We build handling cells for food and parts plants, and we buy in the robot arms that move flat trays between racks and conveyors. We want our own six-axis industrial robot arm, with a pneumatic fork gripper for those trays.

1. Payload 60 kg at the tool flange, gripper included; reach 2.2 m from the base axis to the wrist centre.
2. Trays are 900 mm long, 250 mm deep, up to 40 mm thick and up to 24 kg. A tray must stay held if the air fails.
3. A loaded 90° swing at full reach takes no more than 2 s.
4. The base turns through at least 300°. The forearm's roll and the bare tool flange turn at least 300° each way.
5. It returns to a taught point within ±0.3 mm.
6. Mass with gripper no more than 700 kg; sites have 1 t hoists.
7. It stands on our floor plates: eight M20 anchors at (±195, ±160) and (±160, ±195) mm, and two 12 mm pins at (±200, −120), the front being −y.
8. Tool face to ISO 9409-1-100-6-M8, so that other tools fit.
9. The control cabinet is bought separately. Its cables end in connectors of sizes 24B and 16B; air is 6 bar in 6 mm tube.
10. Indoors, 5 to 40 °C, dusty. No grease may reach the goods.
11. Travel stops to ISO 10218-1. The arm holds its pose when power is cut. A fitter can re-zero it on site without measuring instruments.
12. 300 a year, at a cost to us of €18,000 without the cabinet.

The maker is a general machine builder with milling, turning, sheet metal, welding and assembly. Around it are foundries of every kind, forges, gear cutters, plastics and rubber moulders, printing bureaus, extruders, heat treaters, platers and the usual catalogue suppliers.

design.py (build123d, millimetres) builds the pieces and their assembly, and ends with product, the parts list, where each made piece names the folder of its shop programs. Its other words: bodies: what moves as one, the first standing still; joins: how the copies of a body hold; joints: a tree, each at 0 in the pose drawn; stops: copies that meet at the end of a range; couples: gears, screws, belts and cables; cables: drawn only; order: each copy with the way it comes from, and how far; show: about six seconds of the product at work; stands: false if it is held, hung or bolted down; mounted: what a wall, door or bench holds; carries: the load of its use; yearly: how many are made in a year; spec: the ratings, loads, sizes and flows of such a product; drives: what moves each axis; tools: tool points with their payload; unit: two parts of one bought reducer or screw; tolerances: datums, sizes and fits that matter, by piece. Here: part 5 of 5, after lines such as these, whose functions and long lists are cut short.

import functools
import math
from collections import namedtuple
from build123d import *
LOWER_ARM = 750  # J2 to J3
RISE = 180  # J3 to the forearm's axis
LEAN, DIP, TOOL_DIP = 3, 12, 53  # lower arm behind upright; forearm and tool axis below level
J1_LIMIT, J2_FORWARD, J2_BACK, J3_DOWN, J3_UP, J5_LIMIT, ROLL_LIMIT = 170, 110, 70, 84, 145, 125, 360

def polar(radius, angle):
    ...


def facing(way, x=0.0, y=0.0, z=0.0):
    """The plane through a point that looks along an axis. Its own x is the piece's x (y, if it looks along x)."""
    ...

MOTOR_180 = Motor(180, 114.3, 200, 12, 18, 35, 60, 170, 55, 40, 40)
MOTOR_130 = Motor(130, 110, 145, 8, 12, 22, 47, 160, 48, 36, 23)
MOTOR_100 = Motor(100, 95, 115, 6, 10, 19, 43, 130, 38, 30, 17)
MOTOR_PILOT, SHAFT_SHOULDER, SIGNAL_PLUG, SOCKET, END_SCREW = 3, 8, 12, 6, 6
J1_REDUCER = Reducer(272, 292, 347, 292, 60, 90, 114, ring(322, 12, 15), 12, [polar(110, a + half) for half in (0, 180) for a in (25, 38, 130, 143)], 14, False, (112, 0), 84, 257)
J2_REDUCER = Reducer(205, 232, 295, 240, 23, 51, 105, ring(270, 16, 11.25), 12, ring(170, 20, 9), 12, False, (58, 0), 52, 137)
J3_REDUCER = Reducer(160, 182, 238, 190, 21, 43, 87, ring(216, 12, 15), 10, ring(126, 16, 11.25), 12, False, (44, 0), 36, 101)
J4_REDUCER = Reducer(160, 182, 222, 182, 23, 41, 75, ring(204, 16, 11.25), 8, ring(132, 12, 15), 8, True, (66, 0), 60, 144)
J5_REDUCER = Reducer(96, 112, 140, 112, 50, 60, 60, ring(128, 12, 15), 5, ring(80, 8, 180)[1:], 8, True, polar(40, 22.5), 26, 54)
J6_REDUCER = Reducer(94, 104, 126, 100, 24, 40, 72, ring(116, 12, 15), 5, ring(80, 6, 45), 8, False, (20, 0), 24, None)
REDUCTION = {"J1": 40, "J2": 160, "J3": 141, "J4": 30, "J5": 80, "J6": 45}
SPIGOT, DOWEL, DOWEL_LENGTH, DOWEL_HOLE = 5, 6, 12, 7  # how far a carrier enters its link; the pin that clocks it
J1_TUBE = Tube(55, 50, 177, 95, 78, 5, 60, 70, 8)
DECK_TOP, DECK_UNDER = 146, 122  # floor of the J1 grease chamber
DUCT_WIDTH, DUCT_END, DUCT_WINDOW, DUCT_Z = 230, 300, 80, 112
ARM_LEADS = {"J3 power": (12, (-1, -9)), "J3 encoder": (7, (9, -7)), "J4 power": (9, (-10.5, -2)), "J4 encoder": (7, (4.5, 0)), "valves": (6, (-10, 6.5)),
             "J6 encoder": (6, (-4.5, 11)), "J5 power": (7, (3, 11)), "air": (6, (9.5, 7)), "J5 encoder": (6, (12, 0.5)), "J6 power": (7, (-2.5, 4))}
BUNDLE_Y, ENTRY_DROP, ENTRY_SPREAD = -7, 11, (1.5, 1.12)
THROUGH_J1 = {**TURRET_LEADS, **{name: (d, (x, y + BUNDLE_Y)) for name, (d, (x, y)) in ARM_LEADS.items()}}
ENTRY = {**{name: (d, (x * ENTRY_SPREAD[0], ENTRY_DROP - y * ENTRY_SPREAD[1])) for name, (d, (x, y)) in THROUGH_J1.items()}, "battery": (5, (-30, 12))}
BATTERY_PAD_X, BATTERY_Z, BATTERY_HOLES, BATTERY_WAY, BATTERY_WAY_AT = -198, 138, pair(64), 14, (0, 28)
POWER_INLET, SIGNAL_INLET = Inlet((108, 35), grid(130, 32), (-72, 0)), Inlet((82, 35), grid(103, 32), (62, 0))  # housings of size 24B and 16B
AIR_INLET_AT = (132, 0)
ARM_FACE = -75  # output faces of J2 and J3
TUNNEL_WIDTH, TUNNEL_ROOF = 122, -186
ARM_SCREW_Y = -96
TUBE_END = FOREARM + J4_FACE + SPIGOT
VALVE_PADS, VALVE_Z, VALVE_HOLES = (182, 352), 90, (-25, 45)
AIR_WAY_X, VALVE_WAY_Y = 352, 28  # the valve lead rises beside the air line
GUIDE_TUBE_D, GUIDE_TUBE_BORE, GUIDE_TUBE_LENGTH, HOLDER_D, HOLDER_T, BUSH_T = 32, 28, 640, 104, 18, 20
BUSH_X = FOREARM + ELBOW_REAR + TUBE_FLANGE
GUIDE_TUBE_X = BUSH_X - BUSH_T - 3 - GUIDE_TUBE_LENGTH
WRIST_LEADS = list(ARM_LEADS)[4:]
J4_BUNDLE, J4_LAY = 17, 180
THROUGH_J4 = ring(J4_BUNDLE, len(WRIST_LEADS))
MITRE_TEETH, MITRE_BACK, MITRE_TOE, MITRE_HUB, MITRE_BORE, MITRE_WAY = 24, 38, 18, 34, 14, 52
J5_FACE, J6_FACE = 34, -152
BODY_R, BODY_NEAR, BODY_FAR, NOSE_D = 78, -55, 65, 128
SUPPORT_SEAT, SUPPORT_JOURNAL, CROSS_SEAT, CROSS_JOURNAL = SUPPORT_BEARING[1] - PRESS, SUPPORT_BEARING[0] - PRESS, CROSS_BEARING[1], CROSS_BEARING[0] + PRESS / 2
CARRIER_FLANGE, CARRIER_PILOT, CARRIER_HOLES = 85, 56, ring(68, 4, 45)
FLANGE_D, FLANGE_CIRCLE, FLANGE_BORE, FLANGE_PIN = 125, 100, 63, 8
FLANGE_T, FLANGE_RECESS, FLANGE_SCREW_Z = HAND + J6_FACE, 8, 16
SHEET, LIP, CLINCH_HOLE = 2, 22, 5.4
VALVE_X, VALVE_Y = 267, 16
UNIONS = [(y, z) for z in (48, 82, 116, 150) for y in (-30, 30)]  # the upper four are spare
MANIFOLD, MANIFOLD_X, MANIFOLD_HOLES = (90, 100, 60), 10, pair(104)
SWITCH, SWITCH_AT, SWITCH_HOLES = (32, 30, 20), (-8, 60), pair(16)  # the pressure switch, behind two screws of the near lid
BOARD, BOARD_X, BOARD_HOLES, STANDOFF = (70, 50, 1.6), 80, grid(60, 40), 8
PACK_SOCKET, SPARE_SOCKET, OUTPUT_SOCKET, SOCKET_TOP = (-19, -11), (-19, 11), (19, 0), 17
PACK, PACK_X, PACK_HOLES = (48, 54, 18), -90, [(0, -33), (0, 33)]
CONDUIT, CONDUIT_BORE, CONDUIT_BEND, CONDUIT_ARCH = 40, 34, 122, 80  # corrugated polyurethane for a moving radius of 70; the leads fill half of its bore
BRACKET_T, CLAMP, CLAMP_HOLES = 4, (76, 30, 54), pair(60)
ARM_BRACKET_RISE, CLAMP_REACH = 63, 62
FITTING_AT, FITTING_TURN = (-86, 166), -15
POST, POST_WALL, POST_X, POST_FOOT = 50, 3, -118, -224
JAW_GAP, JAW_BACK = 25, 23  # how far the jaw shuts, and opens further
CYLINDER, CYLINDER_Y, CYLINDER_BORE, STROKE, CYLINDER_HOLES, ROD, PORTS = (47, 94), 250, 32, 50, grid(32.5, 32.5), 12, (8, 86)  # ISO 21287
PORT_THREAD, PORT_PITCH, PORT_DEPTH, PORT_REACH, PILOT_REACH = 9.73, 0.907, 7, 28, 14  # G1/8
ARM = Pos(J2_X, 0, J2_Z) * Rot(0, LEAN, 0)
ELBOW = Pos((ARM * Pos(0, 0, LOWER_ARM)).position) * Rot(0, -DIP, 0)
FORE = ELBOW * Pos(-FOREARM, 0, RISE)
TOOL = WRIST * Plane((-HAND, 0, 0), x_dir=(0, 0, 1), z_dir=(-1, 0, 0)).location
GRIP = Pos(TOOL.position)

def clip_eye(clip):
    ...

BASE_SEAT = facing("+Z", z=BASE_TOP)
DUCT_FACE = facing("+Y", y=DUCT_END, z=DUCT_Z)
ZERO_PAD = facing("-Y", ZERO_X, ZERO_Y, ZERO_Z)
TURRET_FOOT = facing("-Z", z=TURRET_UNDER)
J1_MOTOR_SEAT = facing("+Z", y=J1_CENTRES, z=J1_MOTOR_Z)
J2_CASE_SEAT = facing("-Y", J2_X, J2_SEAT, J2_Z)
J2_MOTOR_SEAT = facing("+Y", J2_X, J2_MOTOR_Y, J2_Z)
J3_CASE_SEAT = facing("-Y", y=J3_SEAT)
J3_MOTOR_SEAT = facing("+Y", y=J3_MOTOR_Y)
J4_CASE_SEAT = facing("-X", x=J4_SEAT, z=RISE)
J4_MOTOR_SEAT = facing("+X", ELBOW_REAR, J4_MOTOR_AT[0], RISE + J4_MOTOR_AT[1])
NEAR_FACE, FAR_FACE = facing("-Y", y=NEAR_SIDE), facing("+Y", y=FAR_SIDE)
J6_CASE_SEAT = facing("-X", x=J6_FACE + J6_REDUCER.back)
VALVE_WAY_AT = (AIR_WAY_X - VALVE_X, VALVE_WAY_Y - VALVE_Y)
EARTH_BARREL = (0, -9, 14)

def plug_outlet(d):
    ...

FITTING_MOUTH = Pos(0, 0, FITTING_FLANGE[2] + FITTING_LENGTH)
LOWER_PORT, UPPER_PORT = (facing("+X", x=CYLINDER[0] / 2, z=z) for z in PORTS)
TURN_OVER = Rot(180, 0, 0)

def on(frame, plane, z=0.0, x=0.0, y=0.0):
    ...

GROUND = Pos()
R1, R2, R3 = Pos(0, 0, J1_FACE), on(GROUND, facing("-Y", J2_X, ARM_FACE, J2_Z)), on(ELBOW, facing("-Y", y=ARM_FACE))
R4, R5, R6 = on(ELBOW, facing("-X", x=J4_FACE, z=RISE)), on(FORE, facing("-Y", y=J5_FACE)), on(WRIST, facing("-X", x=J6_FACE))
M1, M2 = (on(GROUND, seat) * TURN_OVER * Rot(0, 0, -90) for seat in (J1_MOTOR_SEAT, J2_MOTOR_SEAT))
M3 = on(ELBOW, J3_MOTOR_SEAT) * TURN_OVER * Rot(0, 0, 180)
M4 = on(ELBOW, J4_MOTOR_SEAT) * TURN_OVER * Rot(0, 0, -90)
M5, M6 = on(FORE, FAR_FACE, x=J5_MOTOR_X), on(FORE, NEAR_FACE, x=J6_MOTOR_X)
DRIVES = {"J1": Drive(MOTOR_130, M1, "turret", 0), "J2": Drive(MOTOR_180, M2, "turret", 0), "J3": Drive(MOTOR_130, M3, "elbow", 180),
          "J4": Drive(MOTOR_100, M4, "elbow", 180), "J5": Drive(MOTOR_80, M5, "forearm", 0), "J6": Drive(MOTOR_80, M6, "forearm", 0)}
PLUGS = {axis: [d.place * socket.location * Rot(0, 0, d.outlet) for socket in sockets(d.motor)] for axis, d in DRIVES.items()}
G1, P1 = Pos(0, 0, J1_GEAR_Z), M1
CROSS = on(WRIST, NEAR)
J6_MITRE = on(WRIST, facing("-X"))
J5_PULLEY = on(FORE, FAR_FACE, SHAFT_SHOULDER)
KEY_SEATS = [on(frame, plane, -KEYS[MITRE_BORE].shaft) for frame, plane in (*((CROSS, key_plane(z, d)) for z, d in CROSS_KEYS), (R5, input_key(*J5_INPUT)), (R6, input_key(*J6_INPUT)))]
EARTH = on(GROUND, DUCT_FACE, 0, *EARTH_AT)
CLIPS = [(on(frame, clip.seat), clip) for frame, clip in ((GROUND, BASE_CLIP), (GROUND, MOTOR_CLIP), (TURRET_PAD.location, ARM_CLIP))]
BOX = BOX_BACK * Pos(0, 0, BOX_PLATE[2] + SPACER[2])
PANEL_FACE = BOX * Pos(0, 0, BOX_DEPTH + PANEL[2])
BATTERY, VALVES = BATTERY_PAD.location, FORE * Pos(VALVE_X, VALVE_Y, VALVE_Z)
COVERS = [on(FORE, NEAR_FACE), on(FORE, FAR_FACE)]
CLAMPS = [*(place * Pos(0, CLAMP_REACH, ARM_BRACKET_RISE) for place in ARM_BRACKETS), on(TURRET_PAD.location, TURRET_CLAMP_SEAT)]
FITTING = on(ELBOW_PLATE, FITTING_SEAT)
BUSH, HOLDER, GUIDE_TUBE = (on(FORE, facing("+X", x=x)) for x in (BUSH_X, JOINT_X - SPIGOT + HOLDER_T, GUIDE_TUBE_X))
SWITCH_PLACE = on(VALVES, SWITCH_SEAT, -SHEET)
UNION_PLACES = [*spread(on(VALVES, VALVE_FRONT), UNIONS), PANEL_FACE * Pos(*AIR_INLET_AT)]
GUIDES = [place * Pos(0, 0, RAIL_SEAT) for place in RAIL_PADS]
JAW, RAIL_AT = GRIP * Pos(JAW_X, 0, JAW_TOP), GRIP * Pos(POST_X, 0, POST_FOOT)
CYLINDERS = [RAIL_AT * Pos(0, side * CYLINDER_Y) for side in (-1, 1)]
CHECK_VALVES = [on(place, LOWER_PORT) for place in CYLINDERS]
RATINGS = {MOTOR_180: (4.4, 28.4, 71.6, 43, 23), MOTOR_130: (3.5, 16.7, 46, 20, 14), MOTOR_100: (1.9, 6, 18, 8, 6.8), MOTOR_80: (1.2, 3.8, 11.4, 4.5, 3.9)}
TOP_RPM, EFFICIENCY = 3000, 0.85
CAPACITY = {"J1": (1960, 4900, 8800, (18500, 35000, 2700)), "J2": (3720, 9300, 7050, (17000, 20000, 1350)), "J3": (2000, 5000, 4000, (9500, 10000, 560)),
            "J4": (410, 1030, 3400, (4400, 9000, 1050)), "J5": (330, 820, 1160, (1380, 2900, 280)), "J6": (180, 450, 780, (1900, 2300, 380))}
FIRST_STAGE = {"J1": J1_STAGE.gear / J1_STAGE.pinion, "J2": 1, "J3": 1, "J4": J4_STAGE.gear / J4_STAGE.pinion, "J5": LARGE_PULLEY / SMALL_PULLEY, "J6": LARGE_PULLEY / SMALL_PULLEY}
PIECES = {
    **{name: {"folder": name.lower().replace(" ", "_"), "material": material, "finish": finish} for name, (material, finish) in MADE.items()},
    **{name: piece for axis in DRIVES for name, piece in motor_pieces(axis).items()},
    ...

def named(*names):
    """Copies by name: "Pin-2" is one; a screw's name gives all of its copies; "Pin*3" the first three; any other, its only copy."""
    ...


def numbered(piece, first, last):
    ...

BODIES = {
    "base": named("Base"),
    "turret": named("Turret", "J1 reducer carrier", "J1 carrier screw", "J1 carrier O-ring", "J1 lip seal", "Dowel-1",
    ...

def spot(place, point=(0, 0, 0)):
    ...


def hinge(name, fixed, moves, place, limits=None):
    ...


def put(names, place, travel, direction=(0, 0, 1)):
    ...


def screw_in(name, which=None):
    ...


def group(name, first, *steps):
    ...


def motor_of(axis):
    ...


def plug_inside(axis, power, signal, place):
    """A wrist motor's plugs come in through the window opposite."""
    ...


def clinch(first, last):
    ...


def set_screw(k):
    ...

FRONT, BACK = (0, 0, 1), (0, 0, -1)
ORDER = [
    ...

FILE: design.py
    group("J6 motor", motor_of("J6"), put("Motor plate-2", M6, 35), screw_in("J6 motor screw"), put("Motor pulley-2", M6, 25), set_screw(2)),
    put("@J6 motor", M6, 190), screw_in("J6 plate screw"), *plug_inside("J6", "Wrist power plug-2", "Encoder plug-6", M6),
    group("J5 motor", motor_of("J5"), put("Motor plate-1", M5, 35), screw_in("J5 motor screw"), put("Motor pulley-1", M5, 25), set_screw(1)),
    put("@J5 motor", M5, 190), screw_in("J5 plate screw"), *plug_inside("J5", "Wrist power plug-1", "Encoder plug-5", M5),
    put("Key-3", KEY_SEATS[2], 10), put("Driven pulley-1", M5, 25), set_screw(3),
    # The belts are endless: each slides on with its motor's pulley, and is then tensioned by the slotted plate
    {"put": named("J5 belt", "J6 belt"), "in_place": "wound"},
    # The covers and the J4 motor's flange are bedded in liquid sealant
    put("Wrist cover-1", COVERS[0], 40), screw_in("Near cover screw"), put("Wrist cover-2", COVERS[1], 40), screw_in("Far cover screw"),
    put("Turret bracket", GROUND, 90), screw_in("Turret bracket screw, thread lock"), put("Conduit clamp-3", GROUND, 30), put(numbered("Clamp screw", 5, 6), GROUND, 64),
    put(["Cable clip", "Arm cable clip"], GROUND, 30), put(numbered("Clip screw, thread lock", 2, 3), GROUND, 16),
    put("Arm bracket*2", R2, 120), screw_in("Arm bracket screw, thread lock"), put("Conduit clamp*2", R2, 50), put("Clamp screw*4", R2, 64),
    put("Elbow bracket", R3, 110), screw_in("Elbow bracket screw, thread lock"), put("Conduit fitting", R3, 100), screw_in("Fitting screw"),
    put("Box plate", BOX, 40), screw_in("Box plate screw"), put("Cable entry", BOX, 30), put("Earth terminal", BOX, 20), screw_in("Earth screw, thread lock"),
    put("Box gasket", BOX, 20), put("Gasket spacer*4", BOX, 10), put("Connector box", BOX, 30), screw_in("Connector box screw"),
    group("panel", ["Connector panel"], put(["Power connector", "Signal connector"], BOX, 25), screw_in("Inlet screw"), put("Bulkhead union-9", BOX, 20), put("Lock nut-9", BOX, 20, BACK)),
    put("@panel", BOX, 30), screw_in("Panel screw"), put("Zeroing plate", ZERO_PAD.location, 80), screw_in("Zeroing plate screw"),
    group("battery box", ["Battery box"], clinch(1, 6), put("Standoff*4", BATTERY, 12, BACK), put("Grommet-2", BATTERY, 12), put("Battery board", BATTERY, 100), screw_in("Board screw")),
    put("@battery box", BATTERY, 40), screw_in("Battery box screw"), put("Encoder battery", BATTERY, 100), screw_in("Pack screw"), put("Battery lid", BATTERY, 100), screw_in("Battery lid screw"),
    group("valve box", ["Valve box"], clinch(7, 16), put("Bulkhead union*8", UNION_PLACES[0], 20), put("Lock nut*8", UNION_PLACES[0], 20, BACK),
          put(["Grommet-1", "Grommet-3"], VALVES, 12), put("Valve manifold", VALVES, 190), screw_in("Manifold screw")),
    put("@valve box", VALVES, 30), screw_in("Valve box screw"), put("Valve lid", VALVES, 190),
    group("switch lid", ["Switch lid"], put("Pressure switch", SWITCH_PLACE, 20, BACK), screw_in("Switch screw")), put("@switch lid", VALVES, 190), screw_in("Valve lid screw"),
    put(["Centring ring", "Tool pin"], TOOL, 14), put("Adapter", TOOL, 14), screw_in("Adapter screw"),
    group("gripper frame", ["Beam"], put("Beam pad", TOOL, 20, BACK), put(["Guide post*2", "Middle post"], GRIP, 60, BACK), put("Bottom rail", GRIP, 20, BACK), put("Rail pad*2", GUIDES[0], 20),
          put("Rib*4", TOOL, 20, (1, 0, 0)), put("Finger bar", GRIP, 60, (-1, 0, 0)), put(["Cheek-1", "Rail cap-1"], GRIP, 20, (0, -1, 0)), put(["Cheek-2", "Rail cap-2"], GRIP, 20, (0, 1, 0))),
    put("@gripper frame", TOOL, 60), screw_in("Frame screw"),
    {"put": named("Guide rail*2", "Guide carriage*2"), "path": [[-10, 0, 0], [0, 0, -220]]}, put([f"Guide screw-{k}" for k in (1, 3, 4, 6)], GUIDES[0], 18),
    {**put(["Guide screw-2", "Guide screw-5"], GUIDES[0], 30), "aside": {carriage: [0, 0, -48] for carriage in named("Guide carriage*2")}},
    # The cylinders are screwed to the jaw on the bench, and slide in with it
    *(group(f"cylinder {k}", [f"Cylinder-{k}", f"Piston rod-{k}"], put(f"Check valve-{k}", CHECK_VALVES[0], 10)) for k in (1, 2)),
    group("jaw", ["Jaw bar"], put(["Jaw tine*4", "Push plate*2"], GRIP, 20), screw_in("Tine screw"), put(numbered("Grip pad", 5, 8), GRIP, 10),
          put("@cylinder 1", GRIP, 20, BACK), put("@cylinder 2", GRIP, 20, BACK), screw_in("Rod screw")),
    put("@jaw", GUIDES[0], 220), screw_in("Carriage screw"), screw_in("Cylinder screw, thread lock"),
    put("Finger*4", GUIDES[0], 60), screw_in("Finger screw, thread lock"), put("Grip pad*4", GRIP, 10, BACK),
]

WELDS = [("Beam-1", other) for other in named("Beam pad", "Guide post*2", "Middle post", "Cheek*2", "Rib*4")] + [("Bottom rail-1", other) for other in named("Guide post*2", "Middle post", "Rail cap*2")]
WELDS += [("Finger bar-1", other) for other in named("Cheek*2", "Rib*4")] + list(zip(named("Guide post*2"), named("Rail pad*2")))

PRESSED = [("Cable bush-1", "J4 cable tube-1"), ("Cable holder-1", "Forearm tube-1"), ("Guide tube-1", "Cable holder-1"), ("Front cable bush-1", "Guide tube-1"),
           ("Bell bush-1", "Base-1"), ("Bell bush-2", "Turret-1"),
           ("J1 lip seal-1", "Turret-1"), ("J4 lip seal-1", "Forearm tube-1"), ("Grommet-1", "Valve box-1"), ("Grommet-2", "Battery box-1"), ("Grommet-3", "Valve box-1"),
           ("Cable entry-1", "Box plate-1"), ("J5 lip seal-1", "Wrist housing-1"), ("Cross shaft lip seal-1", "Shaft carrier-1"), ("Support bearing outer ring-1", "Wrist housing-1"),
           # The pins are a drive fit, m6 in H7, and are shut in at both ends; the clinch nuts and standoffs are clinched
           *zip(named("Dowel*7", "Tool pin"), named("J1 reducer carrier", "J2 reducer carrier", "J3 reducer carrier", "Forearm tube", "Wrist body", "J6 reducer carrier", "Forearm tube", "Tool flange")),
           *((f"Cross bearing inner ring-{k}", "Cross shaft-1") for k in (1, 2)), *((f"Standoff-{k}", "Battery box-1") for k in (1, 2, 3, 4)),
           *((nut, "Battery box-1") for nut in numbered("Clinch nut", 1, 6)), *((nut, "Valve box-1") for nut in numbered("Clinch nut", 7, 16))]
GLUED = list(zip(named("Stop buffer", "Stop pad*4", "Grip pad*8"), named("Stop pin", "Stop plate*4", "Finger*4", "Jaw tine*4")))
# The bores that centre the reducers, the motors and the tool. Each piece is located by one reducer's seat: its face, then its bore
IN_LINE, GEAR_CENTRES, MITRE_FACE = 0.03, 0.05, 0.05  # zones of bored seats on one axis and of a gear's bore; plus or minus on the faces that place the mitre gears
MILLED_IN_LINE = 0.06  # zone of the J2 and J3 seats, which are too large for the boring head: 0.03 off the axis at most
J5_CASE_SEAT, J5_CARRIER_SEAT, BODY_SIDE = facing("+Y", y=J5_FACE + J5_REDUCER.front), facing("+Y", y=J5_FACE + SPIGOT), facing("-Y", y=BODY_NEAR)


def register(seat, d, **more):
    return {"at": spot(seat.location, (0, 0, 0.3 - MOTOR_PILOT - 1)), "d": d, "size": "H7", "ra": 1.6, **more}


def located(seat, d, face, *features):
    """A piece whose datums are a seat's face, at a point of it, and that seat's bore."""
    return {"general": "ISO 2768-mK", "datums": [spot(seat.location, face), spot(seat.location, (0, d / 2, 1 - SPIGOT))], "features": [register(seat, d), *features]}


TOLERANCES = {
    **{piece: {"general": "ISO 2768-mK", "features": features} for piece, features in {
        "Base": [register(BASE_SEAT, J1_REDUCER.pilot)], "Forearm tube": [register(facing("+X", x=TUBE_END), J4_REDUCER.hub)], "Tool flange": [register(facing("+Z", z=FLANGE_T), FLANGE_BORE)],
        "Lower arm": [register(facing("+Y", y=ARM_FACE + SPIGOT, z=z), reducer.hub) for z, reducer in ((0, J2_REDUCER), (LOWER_ARM, J3_REDUCER))]}.items()},
    "Turret": located(TURRET_FOOT, J1_REDUCER.hub, (0, J1_REDUCER.hub / 2 - 2, -SPIGOT), register(J1_MOTOR_SEAT, MOTOR_130.pilot, position=GEAR_CENTRES),
                      register(J2_CASE_SEAT, J2_REDUCER.pilot, position=MILLED_IN_LINE), register(J2_MOTOR_SEAT, MOTOR_180.pilot, position=MILLED_IN_LINE)),
    "Elbow housing": located(J3_CASE_SEAT, J3_REDUCER.pilot, (0, J3_REDUCER.pilot / 2 + 4, 0), register(J3_MOTOR_SEAT, MOTOR_130.pilot, position=MILLED_IN_LINE),
                             register(J4_CASE_SEAT, J4_REDUCER.pilot, position=GEAR_CENTRES), register(J4_MOTOR_SEAT, MOTOR_100.pilot, position=GEAR_CENTRES)),
    "Wrist housing": located(J5_CASE_SEAT, J5_REDUCER.pilot, (0, J5_REDUCER.pilot / 2 + 4, 0), register(NEAR_FACE, SUPPORT_SEAT, position=IN_LINE)),
    "Wrist body": located(J5_CARRIER_SEAT, J5_REDUCER.hub, (0, J5_REDUCER.hub / 2 - 2, -SPIGOT), register(BODY_SIDE, CARRIER_PILOT, position=IN_LINE),
                          register(J6_CASE_SEAT, J6_REDUCER.pilot, position=GEAR_CENTRES),
                          *({"at": spot(face.location, (J6_REDUCER.pilot / 2 + 4, 0, 0)), "place": MITRE_FACE} for face in (BODY_SIDE, J6_CASE_SEAT))),
}


def at(body, place, *points):
    return [(body, (place * Pos(*point)).position) for point in points]


def into(axis, k):
    """A lead's end in a motor's power (0) or encoder (1) plug."""
    drive = DRIVES[axis]
    return at(drive.body, PLUGS[axis][k], plug_outlet((drive.motor.plug, SIGNAL_PLUG)[k]))


def route(bend, *stretches):
    """Stations (link, point, heading) along straight runs, with each corner rounded to a radius, or as far as the runs allow."""
    corners = [corner for stretch in stretches for corner in stretch]
    runs = [b[1] - a[1] for a, b in zip(corners, corners[1:])]
    ways = [run.normalized() for run in runs]
    wanted = [0, *(bend * math.tan(math.radians(a.get_angle(b)) / 2) for a, b in zip(ways, ways[1:])), 0]
    room = [min(1, (run.length - 1) / (a + b + 1e-6)) for run, a, b in zip(runs, wanted, wanted[1:])]
    stations = [(*corners[0], ways[0])]
    for k, (body, corner) in enumerate(corners[1:-1], 1):
        back = wanted[k] * min(room[k - 1:k + 1])
        before, after, turn = ways[k - 1], ways[k], math.radians(ways[k - 1].get_angle(ways[k]))
        crest = [(body, corner + (after - before).normalized() * back * math.tan(turn / 4), (before + after).normalized())] if turn > 0.8 else []
        stations += [(body, corner - before * back, before), *crest, (body, corner + after * back, after)] if back > 1 else [(body, corner, after)]
    return [*stations, (*corners[-1], ways[-1])]


def cable(d, finish, stations):
    apart = [station for station, after in zip(stations, stations[1:]) if (after[1] - station[1]).length > 3] + stations[-1:]
    return {"d": d, "finish": finish, "through": [[body, [round(v, 2) for v in point], [round(v, 4) for v in heading]] for body, point, heading in apart]}


def lead(d, finish, *stretches, bend=None):
    return cable(d, finish, route(bend or 4 * d, *stretches))


def bundled(stations, offset, lay=0.0):
    """A lead at its place in a bundle that follows the stations; lay: the bundle's twist, in degrees to the metre."""
    across, lying = Vector(1, 0, 0), []
    for (_, last, before), (body, point, heading) in zip(stations[:1] + stations, stations):
        across -= (before + heading) * across.dot(heading) / (1 + before.dot(heading))
        across = across.rotate(Axis((0, 0, 0), heading), lay * (point - last).length / 1000)
        lying.append((body, point + across * offset[0] + heading.cross(across) * offset[1], heading))
    return lying


def onward(stations, straight, bend, *stretches):
    """The stations, and from the last of them a route whose first corner lies straight on."""
    body, point, heading = stations[-1]
    return stations + route(bend, [(body, point), (body, point + heading * straight)], *stretches)[1:]


# Supply, all from the controller's cabinet, through the two connectors of the base:
#   400 V three-phase from six servo drives: J1 and J3 10 A (28 A peak), J2 15 A (38 A), J4 5.5 A (17 A), J5 and J6 3.5 A (11 A).
#     Each motor has a lead of its own from the power connector: 4 x 2.5 mm2 (12) to J1, J2 and J3, 4 x 1 (9) to J4, 4 x 0.5 (7) to J5 and J6.
#     The fuses are in the cabinet, whose stop buttons open the drives' contactor and the brake relays.
#     The lead's earth core earths the link that carries the motor; the base has an earth wire (4) and a screw of its own.
#   24 V 5 A from six brake relays, on a pair in each motor's power lead.
#   5 V 1 A from the drives' encoder inputs, in six leads (7, 6) from the signal connector; with the cabinet off, 3.6 V 0.3 mA from the battery board (5).
#   24 V 0.1 A from two outputs for the valves, and one input for the pressure switch, in the valve lead (6).
#   Air at 6 bar (6) for the gripper: one valve to each cylinder, switched together. A check valve in each cylinder's lower port keeps the grip
#     when the air fails or a tube bursts; the pressure switch then stops the arm.
# All fourteen twist in the J1 tube. Four go on to J1 and J2, ten through the conduit to the elbow, and six of these through J4.
# They are robot torsion leads, rated for 450 degrees each way in half a metre; J1 asks 180 of that, and J4 290.
POWER, SIGNAL, AIR, PALE, EARTH_WIRE = "#202326 rubber", "#2b3a33 rubber", "#2f6fd0 plastic", "#e6e4dc plastic", "#9ab82a plastic"
BASE_EYE, MOTOR_EYE, ARM_EYE = (place * Pos(*clip_eye(clip)) for place, clip in CLIPS)
UNDER_DECK, OVER_TABLE, TUBE_TOP, LAY = BASE_EYE.position.Z, ARM_EYE.position.Z, DECK_TOP + J1_TUBE.length, 57
# In the connector box: each lead's place in its connector, and how far it runs straight from the duct
PINS = {"J1 power": (-30, -8, 50), "J2 power": (30, -8, 40), "J3 power": (10, 8, 130), "J4 power": (-30, 8, 100), "J5 power": (10, -8, 80), "J6 power": (30, 8, 130),
        "J1 encoder": (-30, 8, 130), "J2 encoder": (10, -8, 40), "J3 encoder": (30, 8, 130), "J4 encoder": (10, 8, 100), "J5 encoder": (30, -8, 70), "J6 encoder": (-30, -8, 40),
        "valves": (-10, -8, 100), "battery": (-10, 8, 100), "air": (0, 0, 40)}
BASE_RUN = route(70, at("base", GROUND, (0, 240, DUCT_Z - ENTRY_DROP), (0, 217, DUCT_Z - ENTRY_DROP), (0, 151, UNDER_DECK), (0, 0, UNDER_DECK), (0, 0, DECK_UNDER + 8)))
CONDUIT_MOUTH = CLAMPS[2] * Pos(0, -CLAMP[1] / 2, CLAMP[2] / 2)
TURRET_RUN = route(50, at("turret", GROUND, (0, BUNDLE_Y, TUBE_TOP), (0, BUNDLE_Y, OVER_TABLE)), at("turret", ARM_EYE, (0, -20, 0)), at("turret", CONDUIT_MOUTH, (0, -42, 0), (0, 0, 0)))
# The conduit is gripped on the turret, in the arm's lower holder and on the elbow, and slides in the upper holder. Its lower loop is 505 long between the grips:
# at every angle of J2 it stays 270 above the floor, over the connector box and the stop pin, and bends to a radius of 75 or more
HOLDER_Y, TUNNEL_Y = ARM_SCREW_Y - ARM_BRACKET_RISE - CLAMP[2] / 2, TUNNEL_ROOF + 28
LOWER_LOOP = route(CONDUIT_BEND, at("turret", CONDUIT_MOUTH, (0, 0, 0), (0, 88, 0)), at("turret", GROUND, (-102, -356, 316), (-205, -293, 286)),
                   at("lower arm", ARM, (2, -219, -94), (0, HOLDER_Y, -16), (0, HOLDER_Y, 70), (0, TUNNEL_Y, 170), (0, TUNNEL_Y, 545), (0, HOLDER_Y, 635), (0, HOLDER_Y, 675)))
# Its arch is 340 long from the upper holder to the fitting's mouth
CONDUIT_RUN = onward(LOWER_LOOP, 37, CONDUIT_ARCH, at("lower arm", ARM, (-6, -226, 787)), at("elbow", ARM, (-60, -281, 870)), at("elbow", FITTING * FITTING_MOUTH, (0, 0, 42), (0, 0, -20)))
FITTING_RUN = [*CONDUIT_RUN, ("elbow", FITTING.position, CONDUIT_RUN[-1][2])]


def harness_lead(name, stations):
    return cable(THROUGH_J1[name][0], AIR if name == "air" else SIGNAL if "encoder" in name else POWER, stations)


def in_box(name):
    """The corners from a lead's connector to the inside of the cable entry."""
    (*pin, straight), window = PINS[name], ENTRY[name][1]
    inlet = AIR_INLET_AT if name == "air" else POWER_INLET.at if "power" in name else SIGNAL_INLET.at
    return at("base", PANEL_FACE * Pos(*inlet), (*pin, -18), (*pin, -45)) + at("base", DUCT_FACE.location, (*window, straight), (*window, -12))


def from_base(name):
    """From the lead's connector to the foot of the J1 tube."""
    d, place = THROUGH_J1[name]
    return route(3.5 * d, in_box(name)) + bundled(BASE_RUN, place)


def on_turret(name, height, out, up, *corners):
    """Up the J1 tube to a height, round the J1 motor, through the clip at a place in the bundle, and to a plug."""
    (d, place), (axis, kind) = THROUGH_J1[name], name.split()
    x, z = MOTOR_EYE.position.X + out, MOTOR_EYE.position.Z + up
    rest = route(3.5 * d, at("turret", GROUND, (*place, TUBE_TOP - 20), (*place, height), (70, 24 - out, height), (x, 32 - 1.8 * out + up / 2, z), (x, 122 + 2 * out - up / 2, z), *corners), into(axis, kind == "encoder"))
    return harness_lead(name, from_base(name) + rest)


def to_elbow(name, straight, *stretches):
    """Up the J1 tube, over the turret, through the conduit and its fitting, and on."""
    d, place = ARM_LEADS[name]
    return onward(from_base(name) + bundled(TURRET_RUN + FITTING_RUN[1:], place, LAY), straight, 3.3 * d, *stretches)


def on_elbow(name, *corners):
    """Under the hood to the far side, and to a plug."""
    axis, kind = name.split()
    return harness_lead(name, to_elbow(name, 14, at("elbow", ELBOW, *corners), into(axis, kind == "encoder")))


def laid(k, t):
    """A point of a lead in the guide tube, from the rear bush (t = 0) to the front bush (t = 1)."""
    rear, front = BUSH_X - BUSH_T, GUIDE_TUBE_X + BUSH_T
    return (FORE * Pos(rear + (front - rear) * t, *polar(J4_BUNDLE / 2, 360 * k / len(WRIST_LEADS) + J4_LAY * math.sin(math.pi * t) ** 2))).position


def on_forearm(name, *stretches):
    """Through the hood and the guide tube, and on."""
    k = WRIST_LEADS.index(name)
    y, z = THROUGH_J4[k]
    hood = to_elbow(name, 14, at("elbow", ELBOW, (FITTING_AT[0] + y, y, RISE + z)), at("elbow", BUSH, (y, z, -BUSH_T)))
    tube = [("elbow" if t < 0.5 else "forearm", laid(k, t), (laid(k, t + 1e-4) - laid(k, t - 1e-4)).normalized()) for t in (n / 12 for n in range(13))]
    return harness_lead(name, onward(hood + tube, BUSH_T + 22, 3.6 * ARM_LEADS[name][0], *stretches))


def gripper_tube(k, side, port, loop):
    """From a union of the valve box, in a loop round the wrist, to a cylinder's port."""
    y, z = side * CYLINDER_Y, POST_FOOT + PORTS[port]
    return lead(6, PALE, at("forearm", UNION_PLACES[k], (0, 0, 16)), at("forearm", FORE, *loop),
                at("hand", GRIP, (20 + 8 * port, side * 60, -50 - 8 * port), (-30 + 12 * port, side * 130, -100 + 10 * port), (-20, y, z), (POST_X + CYLINDER[0] / 2 + PORT_REACH, y, z)), bend=70)


CABLES = [
    on_turret("J1 power", 395, -6.1, 0, (105, 186, 395), (82.5, 182, 518)), on_turret("J1 encoder", 408, 0, 8.3, (122, 184, 418), (104, 196, 520), (49, 180, 560)),
    on_turret("J2 power", 380, 6.1, 0, (100, 200, 348), (-124, 259.5, 338)), on_turret("J2 encoder", 366, 0, -8.3, (100, 204, 330), (-177.5, 307, 320)),
    cable(CONDUIT, "#3a4247 plastic", CONDUIT_RUN),
    on_elbow("J3 power", (-60, -44, 131), (-60, 20, 131), (-54, 108, 130), (10, 130, 100), (112, 150, 84), (112, 224, -82.5)),
    on_elbow("J3 encoder", (-92, -50, 130), (-88, 106, 129), (-50, 200, 96), (96, 266, 84), (96, 266, -49)),
    on_elbow("J4 power", (-42, -52, 133), (-42, 10, 133), (-10, 52, 130), (23, 152.4, 122)),
    on_elbow("J4 encoder", (-83, -70, 150), (-76, -40, 134), (-76, 20, 134), (-60, 62, 144), (57, 128.4, 142)),
    on_forearm("J5 power", at("forearm", FORE, (345, -45, 35)), into("J5", 0)),
    on_forearm("J5 encoder", at("forearm", FORE, (345, -45, -35)), into("J5", 1)),
    on_forearm("J6 power", at("forearm", FORE, (350, 44, -48), (256, 63, -48), (222, 63, -35)), into("J6", 0)),
    on_forearm("J6 encoder", at("forearm", FORE, (350, 44, 48), (256, 63, 48), (222, 63, 35)), into("J6", 1)),
    on_forearm("air", at("forearm", FORE, (AIR_WAY_X, 10, 0), (AIR_WAY_X, 10, 190), (280, VALVE_Y, 190), (280, VALVE_Y, VALVE_Z + SHEET + 26))),
    on_forearm("valves", at("forearm", FORE, (AIR_WAY_X, VALVE_WAY_Y, 0)),
               at("forearm", VALVES, (*VALVE_WAY_AT, 92), (MANIFOLD_X + 30, 30, 92), (MANIFOLD_X + 30, 30, SHEET + MANIFOLD[2]))),
    *(lead(6, PALE, at("forearm", VALVES, (MANIFOLD_X - 45, -y, z / 3), (MANIFOLD_X - 45 - 22, -y, z / 3)), at("forearm", UNION_PLACES[k], (0, 0, -38), (0, 0, -16))) for k, (y, z) in enumerate(UNIONS[:4])),
    gripper_tube(1, -1, 0, [(70, -14, 138), (44, 150, 110), (60, 140, -112), (4, -20, -140)]),
    gripper_tube(3, -1, 1, [(56, -14, 172), (30, 164, 122), (84, 152, -112), (14, -20, -156)]),
    gripper_tube(0, 1, 0, [(40, 46, 138), (-10, 152, 84), (50, 146, -70), (20, 90, -140)]),
    gripper_tube(2, 1, 1, [(20, 46, 172), (-28, 156, 96), (62, 156, -76), (24, 98, -152)]),
    # The pilot tubes of the check valves; the pressure switch's tube and lead
    *(lead(4, PALE, at("hand", on(place, UPPER_PORT), (0, -PILOT_REACH, PILOT_REACH)), at("hand", on(place, LOWER_PORT), (0, PILOT_REACH, PILOT_REACH))) for place in CYLINDERS),
    lead(4, PALE, at("forearm", SWITCH_PLACE, (0, SWITCH[1] / 2, -10), (0, 50, -10), (0, 50, -53), (0, SHEET + MANIFOLD[2] - SWITCH_AT[1], -53))),
    lead(3, POWER, at("forearm", SWITCH_PLACE, (SWITCH[0] / 2, 0, -10), (64, -26, -10)), at("forearm", VALVES, (MANIFOLD_X + 68, -56, 34), (MANIFOLD_X + 64, -30, 34), (MANIFOLD_X + 45, -30, 34))),
    *(lead(2, colour, at("base", BATTERY, (PACK_X + PACK[0] / 2, y, 11), (-50, y, 11), (-20, y, 44), *((BOARD_X + PACK_SOCKET[0], PACK_SOCKET[1] + y, z) for z in (44, SOCKET_TOP))))
      for colour, y in (("#b3261e plastic", 1.25), ("black plastic", -1.25))),
    lead(4, EARTH_WIRE, at("base", EARTH * Pos(*EARTH_BARREL), (0, 0, 0), (0, 0, 60)), at("base", PANEL_FACE * Pos(*POWER_INLET.at), (-44, 0, -70), (-44, 0, -18))),
    lead(5, SIGNAL, at("base", BATTERY, (BOARD_X + OUTPUT_SOCKET[0], OUTPUT_SOCKET[1], SOCKET_TOP), (BOARD_X + OUTPUT_SOCKET[0], OUTPUT_SOCKET[1], 60), (*BATTERY_WAY_AT, 60), (*BATTERY_WAY_AT, -70)),
         at("base", GROUND, (-70, 100, 104)), at("base", DUCT_FACE.location, (*ENTRY["battery"][1], -70)), in_box("battery")[::-1]),
]

product = {
    "name": "Six-axis industrial robot arm with pneumatic fork gripper",
    "yearly": 300,
    "pieces": PIECES,
    "bodies": BODIES,
    # MIG fillet welds on the gripper's frame
    "joins": [[*two, "weld"] for two in WELDS] + [[*two, "press"] for two in PRESSED] + [[*two, "glue"] for two in GLUED],
    # The ranges are the bare arm's. With this tooling the controller keeps J5 within 65 degrees upward and 100 downward, and J6 within 90 each way:
    # the beam would meet the valve box at 71 degrees, a cheek the wrist housing at 104, and the tubes would wind up
    # While J4 turns the valve box to the forearm's underside, it also keeps J3 within 72 degrees downward: the box would meet the lower arm at 75
    "joints": [
        hinge("J1", "base", "turret", R1, [90 - J1_LIMIT, 90 + J1_LIMIT]),
        hinge("J2", "turret", "lower arm", R2, [LEAN - J2_BACK, LEAN + J2_FORWARD]),
        hinge("J3", "lower arm", "elbow", R3, [-J3_UP - DIP - LEAN, J3_DOWN - DIP - LEAN]),
        hinge("J4", "elbow", "forearm", R4, [-ROLL_LIMIT, ROLL_LIMIT]),
        hinge("J5", "forearm", "wrist", R5, [DIP - TOOL_DIP - J5_LIMIT, DIP - TOOL_DIP + J5_LIMIT]),
        hinge("J6", "wrist", "hand", R6, [-ROLL_LIMIT, ROLL_LIMIT]),
        {"name": "grip", "type": "slide", "on": "hand", "moves": "jaw", "at": spot(JAW), "axis": [0, 0, 1], "range": [-JAW_BACK, JAW_GAP]},
        hinge("J1 input", "turret", "J1 input", G1), hinge("J1 rotor", "turret", "J1 rotor", M1 * TURN_OVER),
        hinge("J2 rotor", "turret", "J2 rotor", M2), hinge("J3 rotor", "elbow", "J3 rotor", M3),
        hinge("J4 input", "elbow", "J4 input", R4), hinge("J4 rotor", "elbow", "J4 rotor", M4),
        hinge("J5 input", "forearm", "J5 input", J5_PULLEY), hinge("J5 rotor", "forearm", "J5 rotor", M5),
        hinge("J6 input", "wrist", "J6 input", J6_MITRE), hinge("cross shaft", "wrist", "cross shaft", CROSS * Pos(0, 0, MITRE_BACK)), hinge("J6 rotor", "forearm", "J6 rotor", M6),
    ],
    # The stop pin of J1 and the pads of J2 and J3 are met two to three degrees past these ranges, which are the controller's
    "stops": [{"joint": "grip", "at": -JAW_BACK, "between": ["Piston rod-1", "Cylinder-1"]}, {"joint": "grip", "at": JAW_GAP, "between": ["Grip pad-5", "Grip pad-1"]}],
    "couples": [
        *({"follows": f"{axis} {'rotor' if axis in ('J2', 'J3') else 'input'}", "drive": axis, "ratio": -REDUCTION[axis], "between": named(f"{axis} reducer input", f"{axis} reducer carrier"), "unit": True} for axis in DRIVES),
        *({"follows": f"{axis} rotor", "drive": f"{axis} input", "ratio": -FIRST_STAGE[axis], "between": named(f"{axis} pinion", f"{axis} gear")} for axis in ("J1", "J4")),
        {"follows": "J5 rotor", "drive": "J5 input", "between": ["Motor pulley-1", "Driven pulley-1"], "belt": "J5 belt-1"},
        {"follows": "cross shaft", "drive": "J6 input", "ratio": -1, "between": named("Driving mitre gear", "Driven mitre gear")},
        # The cross shaft lies on the J5 axis, so the J6 motor also turns with J5 to keep the tool still
        {"follows": "J6 rotor", "drive": "cross shaft", "between": ["Motor pulley-2", "Driven pulley-2"], "belt": "J6 belt-1"},
    ],
    "drives": [
        *({"joint": axis, "by": named(f"{axis} motor stator", f"{axis} motor rotor"), "brake": True, "speed": int(6 * TOP_RPM / (ratio := REDUCTION[axis] * FIRST_STAGE[axis])),
           "rated": min(int(RATINGS[drive.motor][1] * ratio * EFFICIENCY), CAPACITY[axis][0]), "peak": min(int(RATINGS[drive.motor][2] * ratio * EFFICIENCY), CAPACITY[axis][1]),
           **({"with": "J5"} if axis == "J6" else {})} for axis, drive in DRIVES.items()),
        # Both cylinders together, at 6 bar
        {"joint": "grip", "by": ["Cylinder-1", "Piston rod-1"], "rated": 870, "peak": 965, "speed": 100},
    ],
    # 60 kg is the arm's rating at the bare flange. The gripper takes 33 kg of it, which leaves 27 kg of work; lifted at 1.2 g, that puts 590 N on the tines.
    # The controller holds the tool to that 1.2 g, whichever axes move. With the forearm level, that tilts the main bearing of J4 with 2,770 N m of its 3,400
    "tools": [{"on": "Tool flange-1", "at": spot(TOOL), "payload_kg": 60}],
    "carries": [{"on": named("Jaw tine*4"), "newtons": 590}],
    "cables": CABLES,
    "order": ORDER,
    "show": [
        {"move": {"grip": JAW_GAP}, "seconds": 0.5},
        {"move": {"J2": -18, "J3": -10, "J5": 28}, "seconds": 1},
        {"move": {"J1": 110, "J4": 25, "J6": -35}, "seconds": 1.6},
        {"move": {"J2": 32, "J3": -8, "J5": -24, "J4": 0, "J6": 0}, "seconds": 1.1},
        {"move": {"grip": 0}, "seconds": 0.4},
        {"move": {"J1": 0, "J2": 0, "J3": 0, "J5": 0}, "seconds": 1.6},
    ],
    "tolerances": TOLERANCES,
    "stands": False,
    "mounted": ["Base-1"],
    "spec": {"grams": 598000, "volts": 400, "watts": 9000, "mates": [["Tool flange-1", "PCD 100"]]},
}
